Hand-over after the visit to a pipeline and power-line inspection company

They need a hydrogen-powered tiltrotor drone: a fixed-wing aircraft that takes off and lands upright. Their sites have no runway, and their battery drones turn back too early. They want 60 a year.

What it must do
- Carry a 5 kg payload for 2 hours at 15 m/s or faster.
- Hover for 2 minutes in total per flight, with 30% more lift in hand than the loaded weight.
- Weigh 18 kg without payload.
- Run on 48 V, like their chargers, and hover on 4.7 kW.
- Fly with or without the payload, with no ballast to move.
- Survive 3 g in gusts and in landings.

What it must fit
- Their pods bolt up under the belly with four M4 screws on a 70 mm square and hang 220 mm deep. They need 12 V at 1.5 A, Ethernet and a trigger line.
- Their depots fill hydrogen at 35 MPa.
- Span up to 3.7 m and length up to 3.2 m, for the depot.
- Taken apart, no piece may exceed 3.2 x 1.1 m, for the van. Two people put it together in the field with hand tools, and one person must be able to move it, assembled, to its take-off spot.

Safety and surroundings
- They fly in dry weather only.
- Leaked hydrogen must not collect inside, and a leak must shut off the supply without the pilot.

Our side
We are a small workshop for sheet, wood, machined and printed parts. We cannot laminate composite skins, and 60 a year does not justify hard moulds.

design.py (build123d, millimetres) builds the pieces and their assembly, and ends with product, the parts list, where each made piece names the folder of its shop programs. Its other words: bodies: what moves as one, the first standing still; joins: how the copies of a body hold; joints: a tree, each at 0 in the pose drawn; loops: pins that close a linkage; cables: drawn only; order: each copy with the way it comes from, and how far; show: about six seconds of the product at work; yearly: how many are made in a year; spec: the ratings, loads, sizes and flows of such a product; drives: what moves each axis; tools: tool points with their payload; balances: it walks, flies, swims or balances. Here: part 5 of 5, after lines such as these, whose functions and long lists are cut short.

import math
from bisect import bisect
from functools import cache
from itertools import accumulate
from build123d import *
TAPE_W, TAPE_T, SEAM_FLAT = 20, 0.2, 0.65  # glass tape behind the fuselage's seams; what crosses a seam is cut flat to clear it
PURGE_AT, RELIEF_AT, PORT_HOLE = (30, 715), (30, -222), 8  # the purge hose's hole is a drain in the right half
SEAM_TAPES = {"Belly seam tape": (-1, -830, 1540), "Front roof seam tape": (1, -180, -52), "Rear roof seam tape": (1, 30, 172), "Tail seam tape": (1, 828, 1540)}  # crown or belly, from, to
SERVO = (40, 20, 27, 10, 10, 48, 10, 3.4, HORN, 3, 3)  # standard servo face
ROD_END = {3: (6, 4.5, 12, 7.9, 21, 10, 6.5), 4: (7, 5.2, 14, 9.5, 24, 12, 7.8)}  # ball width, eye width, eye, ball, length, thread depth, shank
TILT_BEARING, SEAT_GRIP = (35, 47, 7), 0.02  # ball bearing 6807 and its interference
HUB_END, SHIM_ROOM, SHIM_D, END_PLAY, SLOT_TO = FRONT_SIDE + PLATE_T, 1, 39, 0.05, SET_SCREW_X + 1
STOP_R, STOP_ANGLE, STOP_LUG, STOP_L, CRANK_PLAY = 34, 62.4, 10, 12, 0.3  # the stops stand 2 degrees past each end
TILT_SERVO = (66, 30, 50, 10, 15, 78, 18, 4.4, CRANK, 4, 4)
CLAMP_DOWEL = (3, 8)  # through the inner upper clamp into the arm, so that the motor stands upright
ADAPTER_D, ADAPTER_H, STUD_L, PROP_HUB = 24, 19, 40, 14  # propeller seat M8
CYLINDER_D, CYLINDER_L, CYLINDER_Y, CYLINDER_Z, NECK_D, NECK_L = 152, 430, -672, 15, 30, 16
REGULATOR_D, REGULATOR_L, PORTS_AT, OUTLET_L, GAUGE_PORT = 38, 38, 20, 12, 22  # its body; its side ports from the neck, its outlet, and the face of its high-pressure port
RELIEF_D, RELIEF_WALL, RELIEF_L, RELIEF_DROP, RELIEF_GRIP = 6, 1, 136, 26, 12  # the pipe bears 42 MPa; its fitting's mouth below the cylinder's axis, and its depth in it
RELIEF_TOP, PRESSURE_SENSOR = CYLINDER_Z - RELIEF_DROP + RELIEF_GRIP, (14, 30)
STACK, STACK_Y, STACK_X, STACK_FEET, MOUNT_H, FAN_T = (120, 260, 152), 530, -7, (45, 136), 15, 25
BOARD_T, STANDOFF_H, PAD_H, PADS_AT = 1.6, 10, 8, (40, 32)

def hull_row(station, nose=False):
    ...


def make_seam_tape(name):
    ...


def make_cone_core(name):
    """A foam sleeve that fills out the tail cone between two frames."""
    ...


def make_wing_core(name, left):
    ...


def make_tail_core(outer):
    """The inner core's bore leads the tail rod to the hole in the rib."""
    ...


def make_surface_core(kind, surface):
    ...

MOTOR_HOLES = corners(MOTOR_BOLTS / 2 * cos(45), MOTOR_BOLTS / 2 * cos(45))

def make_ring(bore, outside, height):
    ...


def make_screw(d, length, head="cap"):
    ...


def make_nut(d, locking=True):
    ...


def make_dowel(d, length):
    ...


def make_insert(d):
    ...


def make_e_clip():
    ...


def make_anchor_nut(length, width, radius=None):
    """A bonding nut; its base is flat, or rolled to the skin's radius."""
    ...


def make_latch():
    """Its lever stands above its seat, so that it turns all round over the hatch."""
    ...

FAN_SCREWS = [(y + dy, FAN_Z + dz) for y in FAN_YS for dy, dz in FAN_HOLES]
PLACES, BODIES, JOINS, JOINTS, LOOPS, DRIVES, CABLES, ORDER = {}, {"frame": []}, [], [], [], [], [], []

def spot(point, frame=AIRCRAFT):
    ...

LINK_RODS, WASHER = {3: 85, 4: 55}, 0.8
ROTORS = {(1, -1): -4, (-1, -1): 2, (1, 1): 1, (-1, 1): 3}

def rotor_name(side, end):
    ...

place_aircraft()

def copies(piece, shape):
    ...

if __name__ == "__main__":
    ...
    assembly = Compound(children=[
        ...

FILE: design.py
        *copies("Right inner box core", make_wing_core("inner box", False)),  # Right inner box core
        *copies("Right outer nose core", make_wing_core("outer nose", False)),  # Right outer nose core
        *copies("Right outer box core", make_wing_core("outer box", False)),  # Right outer box core
        *copies("Right tip core", make_wing_core("tip", False)),  # Right tip core
        *copies("Inner tail core", make_tail_core(False)),  # Inner tail core
        *copies("Outer tail core", make_tail_core(True)),  # Outer tail core
        *copies("Flap core", make_surface_core("wing", "Flap")),  # Flap core
        *copies("Aileron core", make_surface_core("wing", "Aileron")),  # Aileron core
        *copies("Ruddervator core", make_surface_core("tail", "Ruddervator")),  # Ruddervator core
        *copies("Front cone core", make_cone_core("Front cone core")),  # Front cone core
        *copies("Rear cone core", make_cone_core("Rear cone core")),  # Rear cone core
        *copies("Belly seam tape", make_seam_tape("Belly seam tape")),  # Belly seam tape
        *copies("Front roof seam tape", make_seam_tape("Front roof seam tape")),  # Front roof seam tape
        *copies("Rear roof seam tape", make_seam_tape("Rear roof seam tape")),  # Rear roof seam tape
        *copies("Tail seam tape", make_seam_tape("Tail seam tape")),  # Tail seam tape
        *copies("Stop sleeve", make_ring(4.2, 8, STOP_L)),  # Stop sleeve
        *copies("Radiused anchor nut", make_anchor_nut(30, 9, 36)),  # Radiused anchor nut
        *copies("Anchor nut", make_anchor_nut(20, 6.6)),  # Anchor nut
        *copies("Hatch latch", make_latch()),  # Hatch latch
        *copies("Cover screw", make_screw(4, 8, "button")),  # Cover screw
        *copies("Cap screw M3x45", make_screw(3, 45)),  # Cap screw M3x45
        *copies("Cap screw M3x50", make_screw(3, 50)),  # Cap screw M3x50
        *copies("Cap screw M4x8", make_screw(4, 8)),  # Cap screw M4x8
        *copies("Cap screw M4x12", make_screw(4, 12)),  # Cap screw M4x12
        *copies("Cap screw M4x16", make_screw(4, 16)),  # Cap screw M4x16
        *copies("Cap screw M4x20", make_screw(4, 20)),  # Cap screw M4x20
        *copies("Cap screw M4x40", make_screw(4, 40)),  # Cap screw M4x40
        *copies("Cap screw M5x16", make_screw(5, 16)),  # Cap screw M5x16
        *copies("Button screw M3x6", make_screw(3, 6, "button")),  # Button screw M3x6
        *copies("Button screw M3x8", make_screw(3, 8, "button")),  # Button screw M3x8
        *copies("Button screw M3x10", make_screw(3, 10, "button")),  # Button screw M3x10
        *copies("Button screw M4x10", make_screw(4, 10, "button")),  # Button screw M4x10
        *copies("Button screw M4x12", make_screw(4, 12, "button")),  # Button screw M4x12
        *copies("Button screw M4x14", make_screw(4, 14, "button")),  # Button screw M4x14
        *copies("Button screw M4x16", make_screw(4, 16, "button")),  # Button screw M4x16
        *copies("Button screw M4x25", make_screw(4, 25, "button")),  # Button screw M4x25
        *copies("Button screw M4x40", make_screw(4, 40, "button")),  # Button screw M4x40
        *copies("Button screw M5x35", make_screw(5, 35, "button")),  # Button screw M5x35
        *copies("Washer M4", make_ring(4.3, 9, 0.8)),  # Washer M4
        *copies("Peel shim", make_ring(TILT_BEARING[0] + 0.1, SHIM_D, SHIM_ROOM - END_PLAY)),  # Peel shim
        *copies("Set screw M4x8", make_screw(4, 8, "none")),  # Set screw M4x8
        *copies("Clamp dowel", make_dowel(*CLAMP_DOWEL)),  # Clamp dowel
        *copies("Tapping screw", make_screw(2.9, 9.5, "pan")),  # Tapping screw
        *copies("Lock nut M3", make_nut(3)),  # Lock nut M3
        *copies("Lock nut M4", make_nut(4)),  # Lock nut M4
        *copies("Lock nut M5", make_nut(5)),  # Lock nut M5
        *copies("Lock nut M8", make_nut(8)),  # Lock nut M8
        *copies("Insert M3", make_insert(3)),  # Insert M3
        *copies("Insert M4", make_insert(4)),  # Insert M4
        *copies("Insert M5", make_insert(5)),  # Insert M5
        *copies("E-clip", make_e_clip()),  # E-clip
    ])


def made(name, material, finish, **more):
    return {"folder": name.lower().replace(" ", "_"), "material": material, "finish": finish, **more}


def bought(name, material=None, finish=None, grams=None, **more):
    return {"bought": name, **{key: value for key, value in (("material", material), ("finish", finish), ("grams", grams)) if value}, **more}


def core(where, grams):
    """The rigid foam cores come ready cut from a foam cutter."""
    return bought(f"CNC-cut core of expanded polystyrene 20 kg/m3, {where}", "expanded polystyrene", WHITE, grams)


def tape(name):
    length = SEAM_TAPES[name][2] - SEAM_TAPES[name][1]
    return bought(f"woven glass tape {TAPE_W} x {length}, laid in epoxy", "glass fibre", "#e4e8d8 plastic", round(length * 0.008, 1))


def tapped(d, start, end, pitch=None):
    return {"male": False, "d": d, "pitch": pitch or {3: 0.5, 4: 0.7, 5: 0.8, 8: 1.25}[d], "from": start, "to": end}


def stud(*sizes):
    return {**tapped(*sizes), "male": True}


def arm_thread(servo):
    up, reach, thick, thread = servo[3], *servo[8:]
    return tapped(thread, (reach, 0, up + 2 + thick), (reach, 0, up + 2))


WHITE, GREEN, BLACK, ANODISED, BLACKENED, ALLOY = "white plastic", "#6cd232 plastic", "black plastic", "black anodised", "blackened steel", "aluminium 6061-T6"
STRONG_ALLOY = "aluminium 7075-T6"
MOTOR = "brushless outrunner motor 66 x 56, 160 KV, 48 V 60 A, with propeller adapter M8"
TILT_MOTOR = "brushless CAN servo 16.8 V, 12.7 N m, steel gears 300:1, magnetic encoder, IP67, with arm"
SURFACE_MOTOR = "hobby servo standard 65 g, digital, metal gears, 7.4 V, 3.2 N m, with arm"
TILT_BALLS = "sealed ball bearing 6807, 35 x 47 x 7"
FUEL_CELL = "air-cooled PEM fuel cell module 1.2 kW with fans, purge valve, controller and 48 V converter"
SPIN = {rotor_name(side, end): -side * end for side, end in ROTORS}
FRONT_SPIN = {name: way for name, way in SPIN.items() if "front" in name}


def turns(rotors, front, rear):
    return {name: way * 360 * (front if name in FRONT_SPIN else rear) for name, way in rotors.items()}


product = {
    "name": "Hydrogen tiltrotor VTOL aircraft",
    "yearly": 60,
    "pieces": {
        "Left fuselage half": made("Left fuselage half", "ASA", WHITE),
        "Left nose half": made("Left nose half", "ASA", WHITE),
        "Left upper wing skin": made("Left upper wing skin", "ASA", WHITE),
        "Left lower wing skin": made("Left lower wing skin", "ASA", WHITE),
        "Left upper tail skin": made("Left upper tail skin", "ASA", WHITE),
        "Left lower tail skin": made("Left lower tail skin", "ASA", WHITE),
        "Left tail fairing": made("Left tail fairing", "PETG", WHITE),
        "Right fuselage half": made("Right fuselage half", "ASA", WHITE),
        "Right nose half": made("Right nose half", "ASA", WHITE),
        "Right upper wing skin": made("Right upper wing skin", "ASA", WHITE),
        "Right lower wing skin": made("Right lower wing skin", "ASA", WHITE),
        "Right upper tail skin": made("Right upper tail skin", "ASA", WHITE),
        "Right lower tail skin": made("Right lower tail skin", "ASA", WHITE),
        "Right tail fairing": made("Right tail fairing", "PETG", WHITE),
        "Nose cover": made("Nose cover", "ASA", GREEN),
        "Front hatch": made("Front hatch", "ASA", GREEN),
        "Rear hatch": made("Rear hatch", "ASA", GREEN),
        "Centre cover": made("Centre cover", "ASA", GREEN),
        "Front frame": made("Front frame", "plywood", "plywood"),
        "Tilt frame": made("Tilt frame", "plywood", "plywood"),
        "Stack frame": made("Stack frame", "plywood", "plywood"),
        "Rear frame": made("Rear frame", "plywood", "plywood"),
        "Front wing frame": made("Front wing frame", "plywood", "plywood"),
        "Rear wing frame": made("Rear wing frame", "plywood", "plywood"),
        "Nose frame": made("Nose frame", "plywood", "plywood"),
        "Front saddle frame": made("Front saddle frame", "plywood", "plywood"),
        "Rear saddle frame": made("Rear saddle frame", "plywood", "plywood"),
        "Floor": made("Floor", "plywood", "plywood"),
        "Girder": made("Girder", "plywood", "plywood"),
        "Neck yoke": made("Neck yoke", "plywood", "plywood"),
        "Doubler": made("Doubler", "plywood", "plywood"),
        "Seat block": made("Seat block", "plywood", "plywood"),
        "Stub rib": made("Stub rib", "plywood", "plywood"),
        "Battery tray": made("Battery tray", "plywood", "plywood"),
        "Damped plate": made("Damped plate", "plywood", "plywood"),
        "Wing spar": made("Wing spar", "plywood", "plywood"),
        "Payload web": made("Payload web", "plywood", "plywood"),
        "Nose web": made("Nose web", "plywood", "plywood"),
        "Servo web": made("Servo web", "plywood", "plywood"),
        "Gear web": made("Gear web", "plywood", "plywood"),
        "Front stack web": made("Front stack web", "plywood", "plywood"),
        "Rear stack web": made("Rear stack web", "plywood", "plywood"),
        "Front tail hoop": made("Front tail hoop", "plywood", "plywood"),
        "Rear tail hoop": made("Rear tail hoop", "plywood", "plywood"),
        "Front tail bulkhead": made("Front tail bulkhead", "plywood", "plywood"),
        "Rear tail bulkhead": made("Rear tail bulkhead", "plywood", "plywood"),
        "Front hatch spine": made("Front hatch spine", "plywood", "plywood"),
        "Rear hatch spine": made("Rear hatch spine", "plywood", "plywood"),
        "Wing surface rib": made("Wing surface rib", "plywood", "plywood"),
        "Tail surface rib": made("Tail surface rib", "plywood", "plywood"),
        "Servo cover": made("Servo cover", "ASA", WHITE),
        "Wing root rib": made("Wing root rib", "plywood", "plywood"),
        "Wing rib 1": made("Wing rib 1", "plywood", "plywood"),
        "Wing rib 2": made("Wing rib 2", "plywood", "plywood"),
        "Inner socket block": made("Inner socket block", "plywood", "plywood"),
        "Outer socket block": made("Outer socket block", "plywood", "plywood"),
        "Wing rear spar": made("Wing rear spar", "plywood", "plywood"),
        "Tail spar": made("Tail spar", "plywood", "plywood"),
        "Tail root rib": made("Tail root rib", "plywood", "plywood"),
        "Tail rib": made("Tail rib", "plywood", "plywood"),
        "Longeron": made("Longeron", "spruce", "spruce"),
        "Saddle pad": made("Saddle pad", "rubber EPDM", "black rubber"),
        "Damping pad": made("Damping pad", "foam", "black rubber"),
        "Gear hard point": made("Gear hard point", "ASA", BLACK),
        "Payload hard point": made("Payload hard point", "ASA", BLACK),
        "Tail gear hard point": made("Tail gear hard point", "ASA", BLACK),
        "Tail rod socket": made("Tail rod socket", ALLOY, "aluminium"),
        "Tail pin socket": made("Tail pin socket", "ASA", BLACK),
        "Gear pad": made("Gear pad", "ASA", BLACK),
        "Tail gear shoe": made("Tail gear shoe", "ASA", BLACK),
        "Air duct": made("Air duct", "ASA", BLACK),
        "Arming bracket": made("Arming bracket", "ASA", BLACK),
        "Wing screw well": made("Wing screw well", "ASA", BLACK),
        "Tail screw well": made("Tail screw well", "ASA", BLACK),
        "Lead guide": made("Lead guide", "ASA", BLACK),
        "Contact carrier": made("Contact carrier", "ASA", BLACK),
        "Flap": made("Flap", "ASA", GREEN),
        "Flap hinge wire": made("Flap hinge wire", "stainless steel 304", "stainless steel"),
        "Flap servo rib": made("Flap servo rib", "plywood", "plywood"),
        "Aileron": made("Aileron", "ASA", GREEN),
        "Aileron hinge wire": made("Aileron hinge wire", "stainless steel 304", "stainless steel"),
        "Aileron servo rib": made("Aileron servo rib", "plywood", "plywood"),
        "Ruddervator": made("Ruddervator", "ASA", GREEN),
        "Ruddervator hinge wire": made("Ruddervator hinge wire", "stainless steel 304", "stainless steel"),
        "Ruddervator servo rib": made("Ruddervator servo rib", "plywood", "plywood"),
        "Wing joiner": made("Wing joiner", STRONG_ALLOY, ANODISED),
        "Locating tube": made("Locating tube", ALLOY, ANODISED),
        "Wing socket": made("Wing socket", ALLOY, ANODISED),
        "Tail rod": made("Tail rod", STRONG_ALLOY, ANODISED),
        "Tail pin": made("Tail pin", ALLOY, ANODISED),
        "Tilt shaft": made("Tilt shaft", ALLOY, ANODISED),
        "Rear shaft": made("Rear shaft", ALLOY, ANODISED),
        "Rotor arm": made("Rotor arm", ALLOY, ANODISED),
        "Tail strut": made("Tail strut", ALLOY, ANODISED),
        "Relief pipe": made("Relief pipe", "stainless steel 316", "stainless steel"),
        "Side plate": made("Side plate", ALLOY, "aluminium"),
        "Rear hub": made("Rear hub", ALLOY, "aluminium"),
        "Nut plate": made("Nut plate", ALLOY, "aluminium"),
        "Gear backing plate": made("Gear backing plate", ALLOY, "aluminium"),
        "Crank": made("Crank", ALLOY, "aluminium"),
        "Hinge bracket": made("Hinge bracket", ALLOY, "aluminium"),
        "Horn": made("Horn", ALLOY, "aluminium"),
        "Servo seat": made("Servo seat", "aluminium 5052-H32", "aluminium"),
        "Arm socket": made("Arm socket", ALLOY, ANODISED),
        "Motor plate": made("Motor plate", ALLOY, ANODISED),
        "Tube clamp": made("Tube clamp", ALLOY, ANODISED),
        "Gear bow": made("Gear bow", STRONG_ALLOY, ANODISED),
        "Left arm coupling": made("Left arm coupling", ALLOY, ANODISED),
        "Right arm coupling": made("Right arm coupling", ALLOY, ANODISED),
        "Main axle": made("Main axle", "stainless steel 303", "stainless steel"),
        "Tail axle": made("Tail axle", "stainless steel 303", "stainless steel"),
        "Power board": made("Power board", "FR4", "green plastic"),
        "Flight controller": made("Flight controller", "FR4", "green plastic"),
        "Motor stator": bought(MOTOR, "copper on silicon steel", ANODISED, 300, threads=[tapped(4, (x, y, 0), (x, y, 8)) for x, y in MOTOR_HOLES]),
        "Motor bell": bought(MOTOR, "aluminium and steel", ANODISED, 165),
        "Propeller adapter": bought(MOTOR, "aluminium", "aluminium", 25, threads=[stud(8, (0, 0, ADAPTER_H + STUD_L), (0, 0, ADAPTER_H + 8))]),
        "Anticlockwise propeller": bought("carbon propeller 22 x 10, anticlockwise, bore 8", "carbon fibre", "#303030 plastic", 60),
        "Clockwise propeller": bought("carbon propeller 22 x 10, clockwise, bore 8", "carbon fibre", "#303030 plastic", 60),
        "Propeller washer": bought("large washer ISO 7093 M8", "stainless steel", "stainless steel", 6),
        "Speed controller": bought("brushless speed controller 12S 80 A", "aluminium", ANODISED, 85),
        "Arm plug": bought("XT60 plug pair 60 A", "PA6", "#f0b020 plastic", 7),
        "Speed controller tie": bought("cable tie 4.8 x 200", "PA6", BLACK, 1, flexible=True),
        "Arm plug tie": bought("cable tie 4.8 x 120", "PA6", BLACK, 1, flexible=True),
        "Tilt servo": bought(TILT_MOTOR, "aluminium", ANODISED, 175),
        "Tilt servo arm": bought(TILT_MOTOR, "steel", "steel", 15, threads=[arm_thread(TILT_SERVO)]),
        "Surface servo": bought(SURFACE_MOTOR, "PA6-GF30", BLACK, 60),
        "Surface servo arm": bought(SURFACE_MOTOR, "aluminium", "red anodised", 5, threads=[arm_thread(SERVO)]),
        "Rod end M3": bought("female rod end M3, bore 3", "zinc steel", "zinc steel", 4.5, threads=[tapped(3, (0, 0, -ROD_END[3][4]), (0, 0, ROD_END[3][5] - ROD_END[3][4]))]),
        "Rod end ball M3": bought("female rod end M3, bore 3", "bearing steel", "chrome", 1.5),
        "Threaded rod M3": bought(f"ROD M3x{LINK_RODS[3]}"),
        "Jam nut M3": bought("ISO4032 M3"),
        "Rod end M4": bought("female rod end M4, bore 4", "zinc steel", "zinc steel", 8, threads=[tapped(4, (0, 0, -ROD_END[4][4]), (0, 0, ROD_END[4][5] - ROD_END[4][4]))]),
        "Rod end ball M4": bought("female rod end M4, bore 4", "bearing steel", "chrome", 2.5),
        "Threaded rod M4": bought(f"ROD M4x{LINK_RODS[4]}"),
        "Jam nut M4": bought("ISO4032 M4"),
        "Tilt bearing outer ring": bought(TILT_BALLS, "bearing steel", "steel", 17),
        "Tilt bearing inner ring": bought(TILT_BALLS, "bearing steel", "steel", 12),
        "Wheel bearing outer ring": bought("BEARING 686"),
        "Wheel bearing inner ring": bought("BEARING 686"),
        "Main tyre": bought("model aircraft wheel 114 x 32", "rubber", "black rubber", 60),
        "Main wheel hub": bought("model aircraft wheel 114 x 32", "aluminium", "#b5a58c paint", 45),
        "Tail tyre": bought("model aircraft wheel 64 x 20, bore 5", "rubber", "black rubber", 14),
        "Tail wheel hub": bought("model aircraft wheel 64 x 20, bore 5", "PA6", BLACK, 6),
        "Fuel cell": bought(FUEL_CELL, "graphite and aluminium", "dark grey paint", 2260, threads=[tapped(4, (STACK[0] / 2, y, z), (STACK[0] / 2 - 10, y, z)) for y, z in FAN_SCREWS]),
        "Fuel cell fan": bought(FUEL_CELL, "PBT-GF30", BLACK, 120),
        "Hydrogen cylinder": bought("carbon-wrapped hydrogen cylinder 6 l, 35 MPa, M18 x 1.5", "carbon fibre", "#303030 plastic", 2600, threads=[tapped(18, (0, 0, CYLINDER_L), (0, 0, CYLINDER_L - 22), 1.5)]),
        "Regulator": bought("hydrogen regulator 35 to 0.05 MPa with filling port, gauge port, relief device with pipe fitting and normally closed 12 V shut-off valve", "aluminium", "aluminium", 315,
                            threads=[stud(18, (0, 0, -18), (0, 0, 0), 1.5), tapped(10, (GAUGE_PORT, 0, PORTS_AT), (GAUGE_PORT - 10, 0, PORTS_AT), 1)]),
        "Pressure sensor": bought("miniature hydrogen pressure transducer 0 to 40 MPa, 5 V, M10 x 1", "stainless steel", "stainless steel", 20, threads=[stud(10, (0, 0, -8), (0, 0, 0), 1)]),
        "Battery": bought("lithium polymer battery 12S 44.4 V 5.5 Ah 25 C (50 C for 10 s) with protection board, thermistor and AS150 sockets", "lithium polymer", "#2050a0 plastic", 1600),
        "Cylinder strap": bought("hook-and-loop strap 25 x 700", "fabric", "black fabric", 14),
        "Battery strap": bought("hook-and-loop strap 20 x 500", "fabric", "black fabric", 8),
        "Radio": bought("broadband video and telemetry radio 12 V 8 W", "aluminium", "aluminium", 120),
        "RTK receiver": bought("two-antenna RTK receiver 5 V 2 W", "aluminium", ANODISED, 50),
        "Main fuse": bought("bolt-down fuse 150 A 58 V in holder", "PA6-GF30", BLACK, 45),
        "Fuel cell fuse": bought("blade fuse 40 A 58 V in holder", "PA6-GF30", BLACK, 12),
        "Rotor fuse": bought("soldered board fuse 60 A 58 V, blows within 0.1 s at 600 A", "ceramic", WHITE, 6),
        "Servo regulator": bought("servo voltage regulator 12S to 7.4 V, 25 A, 50 A peak", "aluminium", ANODISED, 74),
        "Pilot receiver": bought("remote control receiver 868 MHz 5 V with two wire aerials", "ABS", BLACK, 7),
        "Radio aerial": bought("stub aerial 2.4 GHz with adhesive base and coaxial lead", "TPE", BLACK, 9),
        "Payload socket": bought("round panel socket M8, 4 poles, 4 A", "brass", "nickel", 5),
        "Payload data socket": bought("round panel socket M8, 8 poles, shielded, for Ethernet, serial line and trigger", "brass", "nickel", 5),
        "Hydrogen sensor": bought("hydrogen leak sensor 5 V, 0 to 4 %", "PA6", BLACK, 6),
        "Compass": bought("three-axis compass module 5 V, I2C", "ABS", BLACK, 4),
        "Bullet connector": bought("bullet plug 4 mm, 60 A", "brass", "gold", 1.3),
        "Bullet socket": bought("bullet socket 4 mm, 60 A", "brass", "gold", 1.2),
        "Signal plug": bought("two-pole coaxial plug contact 2.5 mm", "brass", "gold", 0.8),
        "Signal socket": bought("two-pole coaxial socket contact 2.5 mm", "brass", "gold", 1),
        "Cable clip": bought("self-adhesive cable clip 19 x 14", "PA6", BLACK, 1),
        "Hose clip": bought("self-adhesive hose clip 6", "PA6", BLACK, 0.4),
        "Neck collar": bought("rubber grommet, bore 30, hole 34, groove 12", "rubber", "black rubber", 7),
        "Antenna": bought("active GNSS patch antenna 25 x 25", "ceramic", "#8a7560 paint", 18),
        "Arming plug": bought("anti-spark arming plug with panel socket 60 V 250 A", "PA6", "red plastic", 40),
        "Pitot probe": bought("pitot probe with airspeed sensor 5 V", "aluminium", "aluminium", 10),
        "Root socket": bought("wing root socket, 12 poles, keyed, 10 A", "PBT-GF30", BLACK, 5),
        "Root plug": bought("wing root plug, 12 poles, keyed, 10 A", "PBT-GF30", BLACK, 5),
        "Rubber mount": bought("rubber buffer mount 15 x 15 M4, stud 10 mm and tapped hole", "steel in rubber", "black rubber", 6, threads=[stud(4, (0, 0, -10), (0, 0, 0)), tapped(4, (0, 0, MOUNT_H), (0, 0, MOUNT_H - 6))]),
        "Grommet": bought("rubber grommet for a 15 hole", "rubber", "black rubber", 1),
        "Standoff": bought("hexagon standoff M3 x 10", "aluminium", "aluminium", 0.5, threads=[tapped(3, (0, 0, 0), (0, 0, STANDOFF_H))]),
        "Hose grommet": bought("thin-sheet rubber grommet, hole 8, bore 5, groove 1", "rubber", "black rubber", 0.3),
        "Pipe grommet": bought("thin-sheet rubber grommet, hole 8, bore 6, groove 1", "rubber", "black rubber", 0.3),
        "Arm bush": bought("flanged nylon cable bush 19 x 23 x 6", "PA6", BLACK, 1.2),
        "Upper spar cap": bought("pultruded carbon strip 3 x 3 x 1467, as the upper cap", "carbon fibre", "#303030 plastic", 20.5),
        "Lower spar cap": bought("pultruded carbon strip 3 x 3 x 1467, as the lower cap", "carbon fibre", "#303030 plastic", 20.5),
        "Tail spar cap": bought("pultruded carbon strip 3 x 1 x 683", "carbon fibre", "#303030 plastic", 3.2),
        "Left inner nose core": core("left wing, inner nose", 34.3),
        "Left inner box core": core("left wing, inner box", 23.6),
        "Left outer nose core": core("left wing, outer nose", 57),
        "Left outer box core": core("left wing, outer box", 89.4),
        "Left tip core": core("left wing, tip", 21),
        "Right inner nose core": core("right wing, inner nose", 34.3),
        "Right inner box core": core("right wing, inner box", 23.6),
        "Right outer nose core": core("right wing, outer nose", 57),
        "Right outer box core": core("right wing, outer box", 89.4),
        "Right tip core": core("right wing, tip", 21),
        "Inner tail core": core("inner tail", 18),
        "Outer tail core": core("outer tail", 25),
        "Flap core": core("flap", 5.9),
        "Aileron core": core("aileron", 7.1),
        "Ruddervator core": core("ruddervator", 7.2),
        "Front cone core": core("front tail cone", 25),
        "Rear cone core": core("rear tail cone", 11.2),
        "Belly seam tape": tape("Belly seam tape"),
        "Front roof seam tape": tape("Front roof seam tape"),
        "Rear roof seam tape": tape("Rear roof seam tape"),
        "Tail seam tape": tape("Tail seam tape"),
        "Stop sleeve": bought("steel spacer sleeve 8 x 4.2 x 12", "zinc steel", "zinc steel", 3.4),
        "Radiused anchor nut": bought("two-lug bonding nut M4, radiused base", "stainless steel", "stainless steel", 2.3, threads=[tapped(4, (0, 0, 0.6), (0, 0, -5))]),
        "Anchor nut": bought("two-lug bonding nut M4", "stainless steel", "stainless steel", 1.5, threads=[tapped(4, (0, 0, 0.6), (0, 0, -5))]),
        "Hatch latch": bought("lever screw M4 x 9", "zinc", "grey paint", 6, threads=[stud(4, (0, 0, -9), (0, 0, 0))]),
        "Cover screw": bought("ISO7380 M4x8", finish="#6cd232 paint"),
        "Cap screw M3x45": bought("ISO4762 M3x45", finish=BLACKENED),
        "Cap screw M3x50": bought("ISO4762 M3x50", finish=BLACKENED),
        "Cap screw M4x8": bought("ISO4762 M4x8", finish=BLACKENED),
        "Cap screw M4x12": bought("ISO4762 M4x12", finish=BLACKENED),
        "Cap screw M4x16": bought("ISO4762 M4x16", finish=BLACKENED),
        "Cap screw M4x20": bought("ISO4762 M4x20", finish=BLACKENED),
        "Cap screw M4x40": bought("ISO4762 M4x40", finish=BLACKENED),
        "Cap screw M5x16": bought("ISO4762 M5x16", finish=BLACKENED),
        "Button screw M3x6": bought("ISO7380 M3x6"),
        "Button screw M3x8": bought("ISO7380 M3x8"),
        "Button screw M3x10": bought("ISO7380 M3x10"),
        "Button screw M4x10": bought("ISO7380 M4x10"),
        "Button screw M4x12": bought("ISO7380 M4x12"),
        "Button screw M4x14": bought("ISO7380 M4x14"),
        "Button screw M4x16": bought("ISO7380 M4x16"),
        "Button screw M4x25": bought("ISO7380 M4x25"),
        "Button screw M4x40": bought("ISO7380 M4x40", finish=BLACKENED),
        "Button screw M5x35": bought("ISO7380 M5x35"),
        "Washer M4": bought("ISO7089 M4"),
        "Peel shim": bought("laminated shim ring 35 x 39 x 1.6 in layers of 0.05, drawn as peeled", "aluminium", "aluminium", 0.6),
        "Set screw M4x8": bought("ISO4026 M4x8"),
        "Clamp dowel": bought("ISO2338 3x8"),
        "Tapping screw": bought("TAPPING 2.9x9.5"),
        "Lock nut M3": bought("ISO10511 M3"),
        "Lock nut M4": bought("ISO10511 M4"),
        "Lock nut M5": bought("ISO7040 M5"),
        "Lock nut M8": bought("ISO7040 M8"),
        "Insert M3": bought("INSERT M3x4"),
        "Insert M4": bought("INSERT M4x6"),
        "Insert M5": bought("INSERT M5x8"),
        "E-clip": bought("DIN6799 4"),
    },
    "bodies": BODIES,
    # glue is epoxy (foam-safe on the cores), but weak retaining compound in the tilt bearings, peelable tape under servo covers, clips and the small boxes, and solder under the rotor fuses; the brass inserts are melted in, not pressed
    # crimp is the twin-ferrule fitting of the relief pipe
    # Screws in tapped holes have thread-locker, and those that are undone in the field (wings, tail, covers) a nylon patch
    "joins": JOINS,
    "joints": JOINTS,
    "loops": LOOPS,
    "drives": DRIVES,
    "tools": [{"on": "Payload hard point-1", "at": spot((0, 0, hull_row(0)[2])), "payload_kg": 5}],
    "balances": True,
    # The fuel cell's 25 A join at the arming plug, by 4 mm2 leads and a 40 A fuse. It feeds its own fans and reports by a serial lead.
    # Each rotor has a 60 A fuse on the power board, 2.5 mm2 leads, an 80 A speed controller and three phase leads; signal from the flight controller.
    # 16.8 V, 8 A: tilt servo with its encoder, 6.1 A at its peak torque, by 10 A contacts and a four-core CAN cable.
    # 12 V, 5 A: radio with two aerials, payload socket (2 A fuse), and the hydrogen valve, which shuts without current.
    # 7.4 V, 25 A from the servo regulator: six surface servos, 3.5 A each at stall, each behind a 5 A fuse on the flight controller (root connectors, tail leads).
    # 7.4 V, 5 A from the power board: the flight controller's logic alone; through a diode the servos' rail stands in for it.
    # 5 V and 3.3 V on the flight controller: RTK receiver with both antennas, pilot's receiver, pitot sensor (fused) and the compass in the tail on a bus of their own, gyroscope, barometer,
    # the cylinder's pressure sensor, and two hydrogen sensors, over the regulator and in the stack's outgoing air: either shuts the valve.
    # The payload's data socket has Ethernet to the radio, and a serial line and a trigger to the flight controller.
    # On both boards, plugs of one series and pin count have one pin-out: valve Micro-Fit, payload MicroClasp, radio PH, logic supply and tilt servo VH, the regulator's 48 V XT30,
    # sensors and the boards' link XH, serial lines PH, service ZH.
    # Rotor signals, wings and tail have a 10 A series with keyed housings: each plug fits only its own socket.
    # A lead to a servo, valve, radio or board is one sheath with supply, return and signal cores in it; servo and tail leads part at in-line plugs, keyed likewise
    "cables": CABLES,
    "order": ORDER,
    "show": [
        {"move": {**turns(SPIN, 4, 4), "left flap": 25, "right flap": 25}, "seconds": 1.5, "steady": True},
        {"move": {**turns(SPIN, 8, 7), "tilt": 90, "left flap": 0, "right flap": 0}, "seconds": 2, "steady": True},
        {"move": {**turns(FRONT_SPIN, 11, 7), "left aileron": -30, "right aileron": 23, "left ruddervator": 22, "right ruddervator": -22}, "seconds": 1, "steady": True},
        {"move": {**turns(FRONT_SPIN, 14, 7), "left aileron": 0, "right aileron": 0, "left ruddervator": -22, "right ruddervator": -22}, "seconds": 1, "steady": True},
        {"move": {**turns(SPIN, 18, 11), "tilt": 0, "left ruddervator": 0, "right ruddervator": 0}, "seconds": 1.5, "steady": True},
    ],
    "spec": {"grams": 18000, "volts": 48, "watts": 4700,
             "flows": [{"of": "hydrogen", "bar": 350, "in": spot((*RELIEF_AT, RELIEF_TOP - 3)), "out": spot((*RELIEF_AT, RELIEF_TOP - RELIEF_L + 3)), "bore": 3}]},  # the relief pipe
}
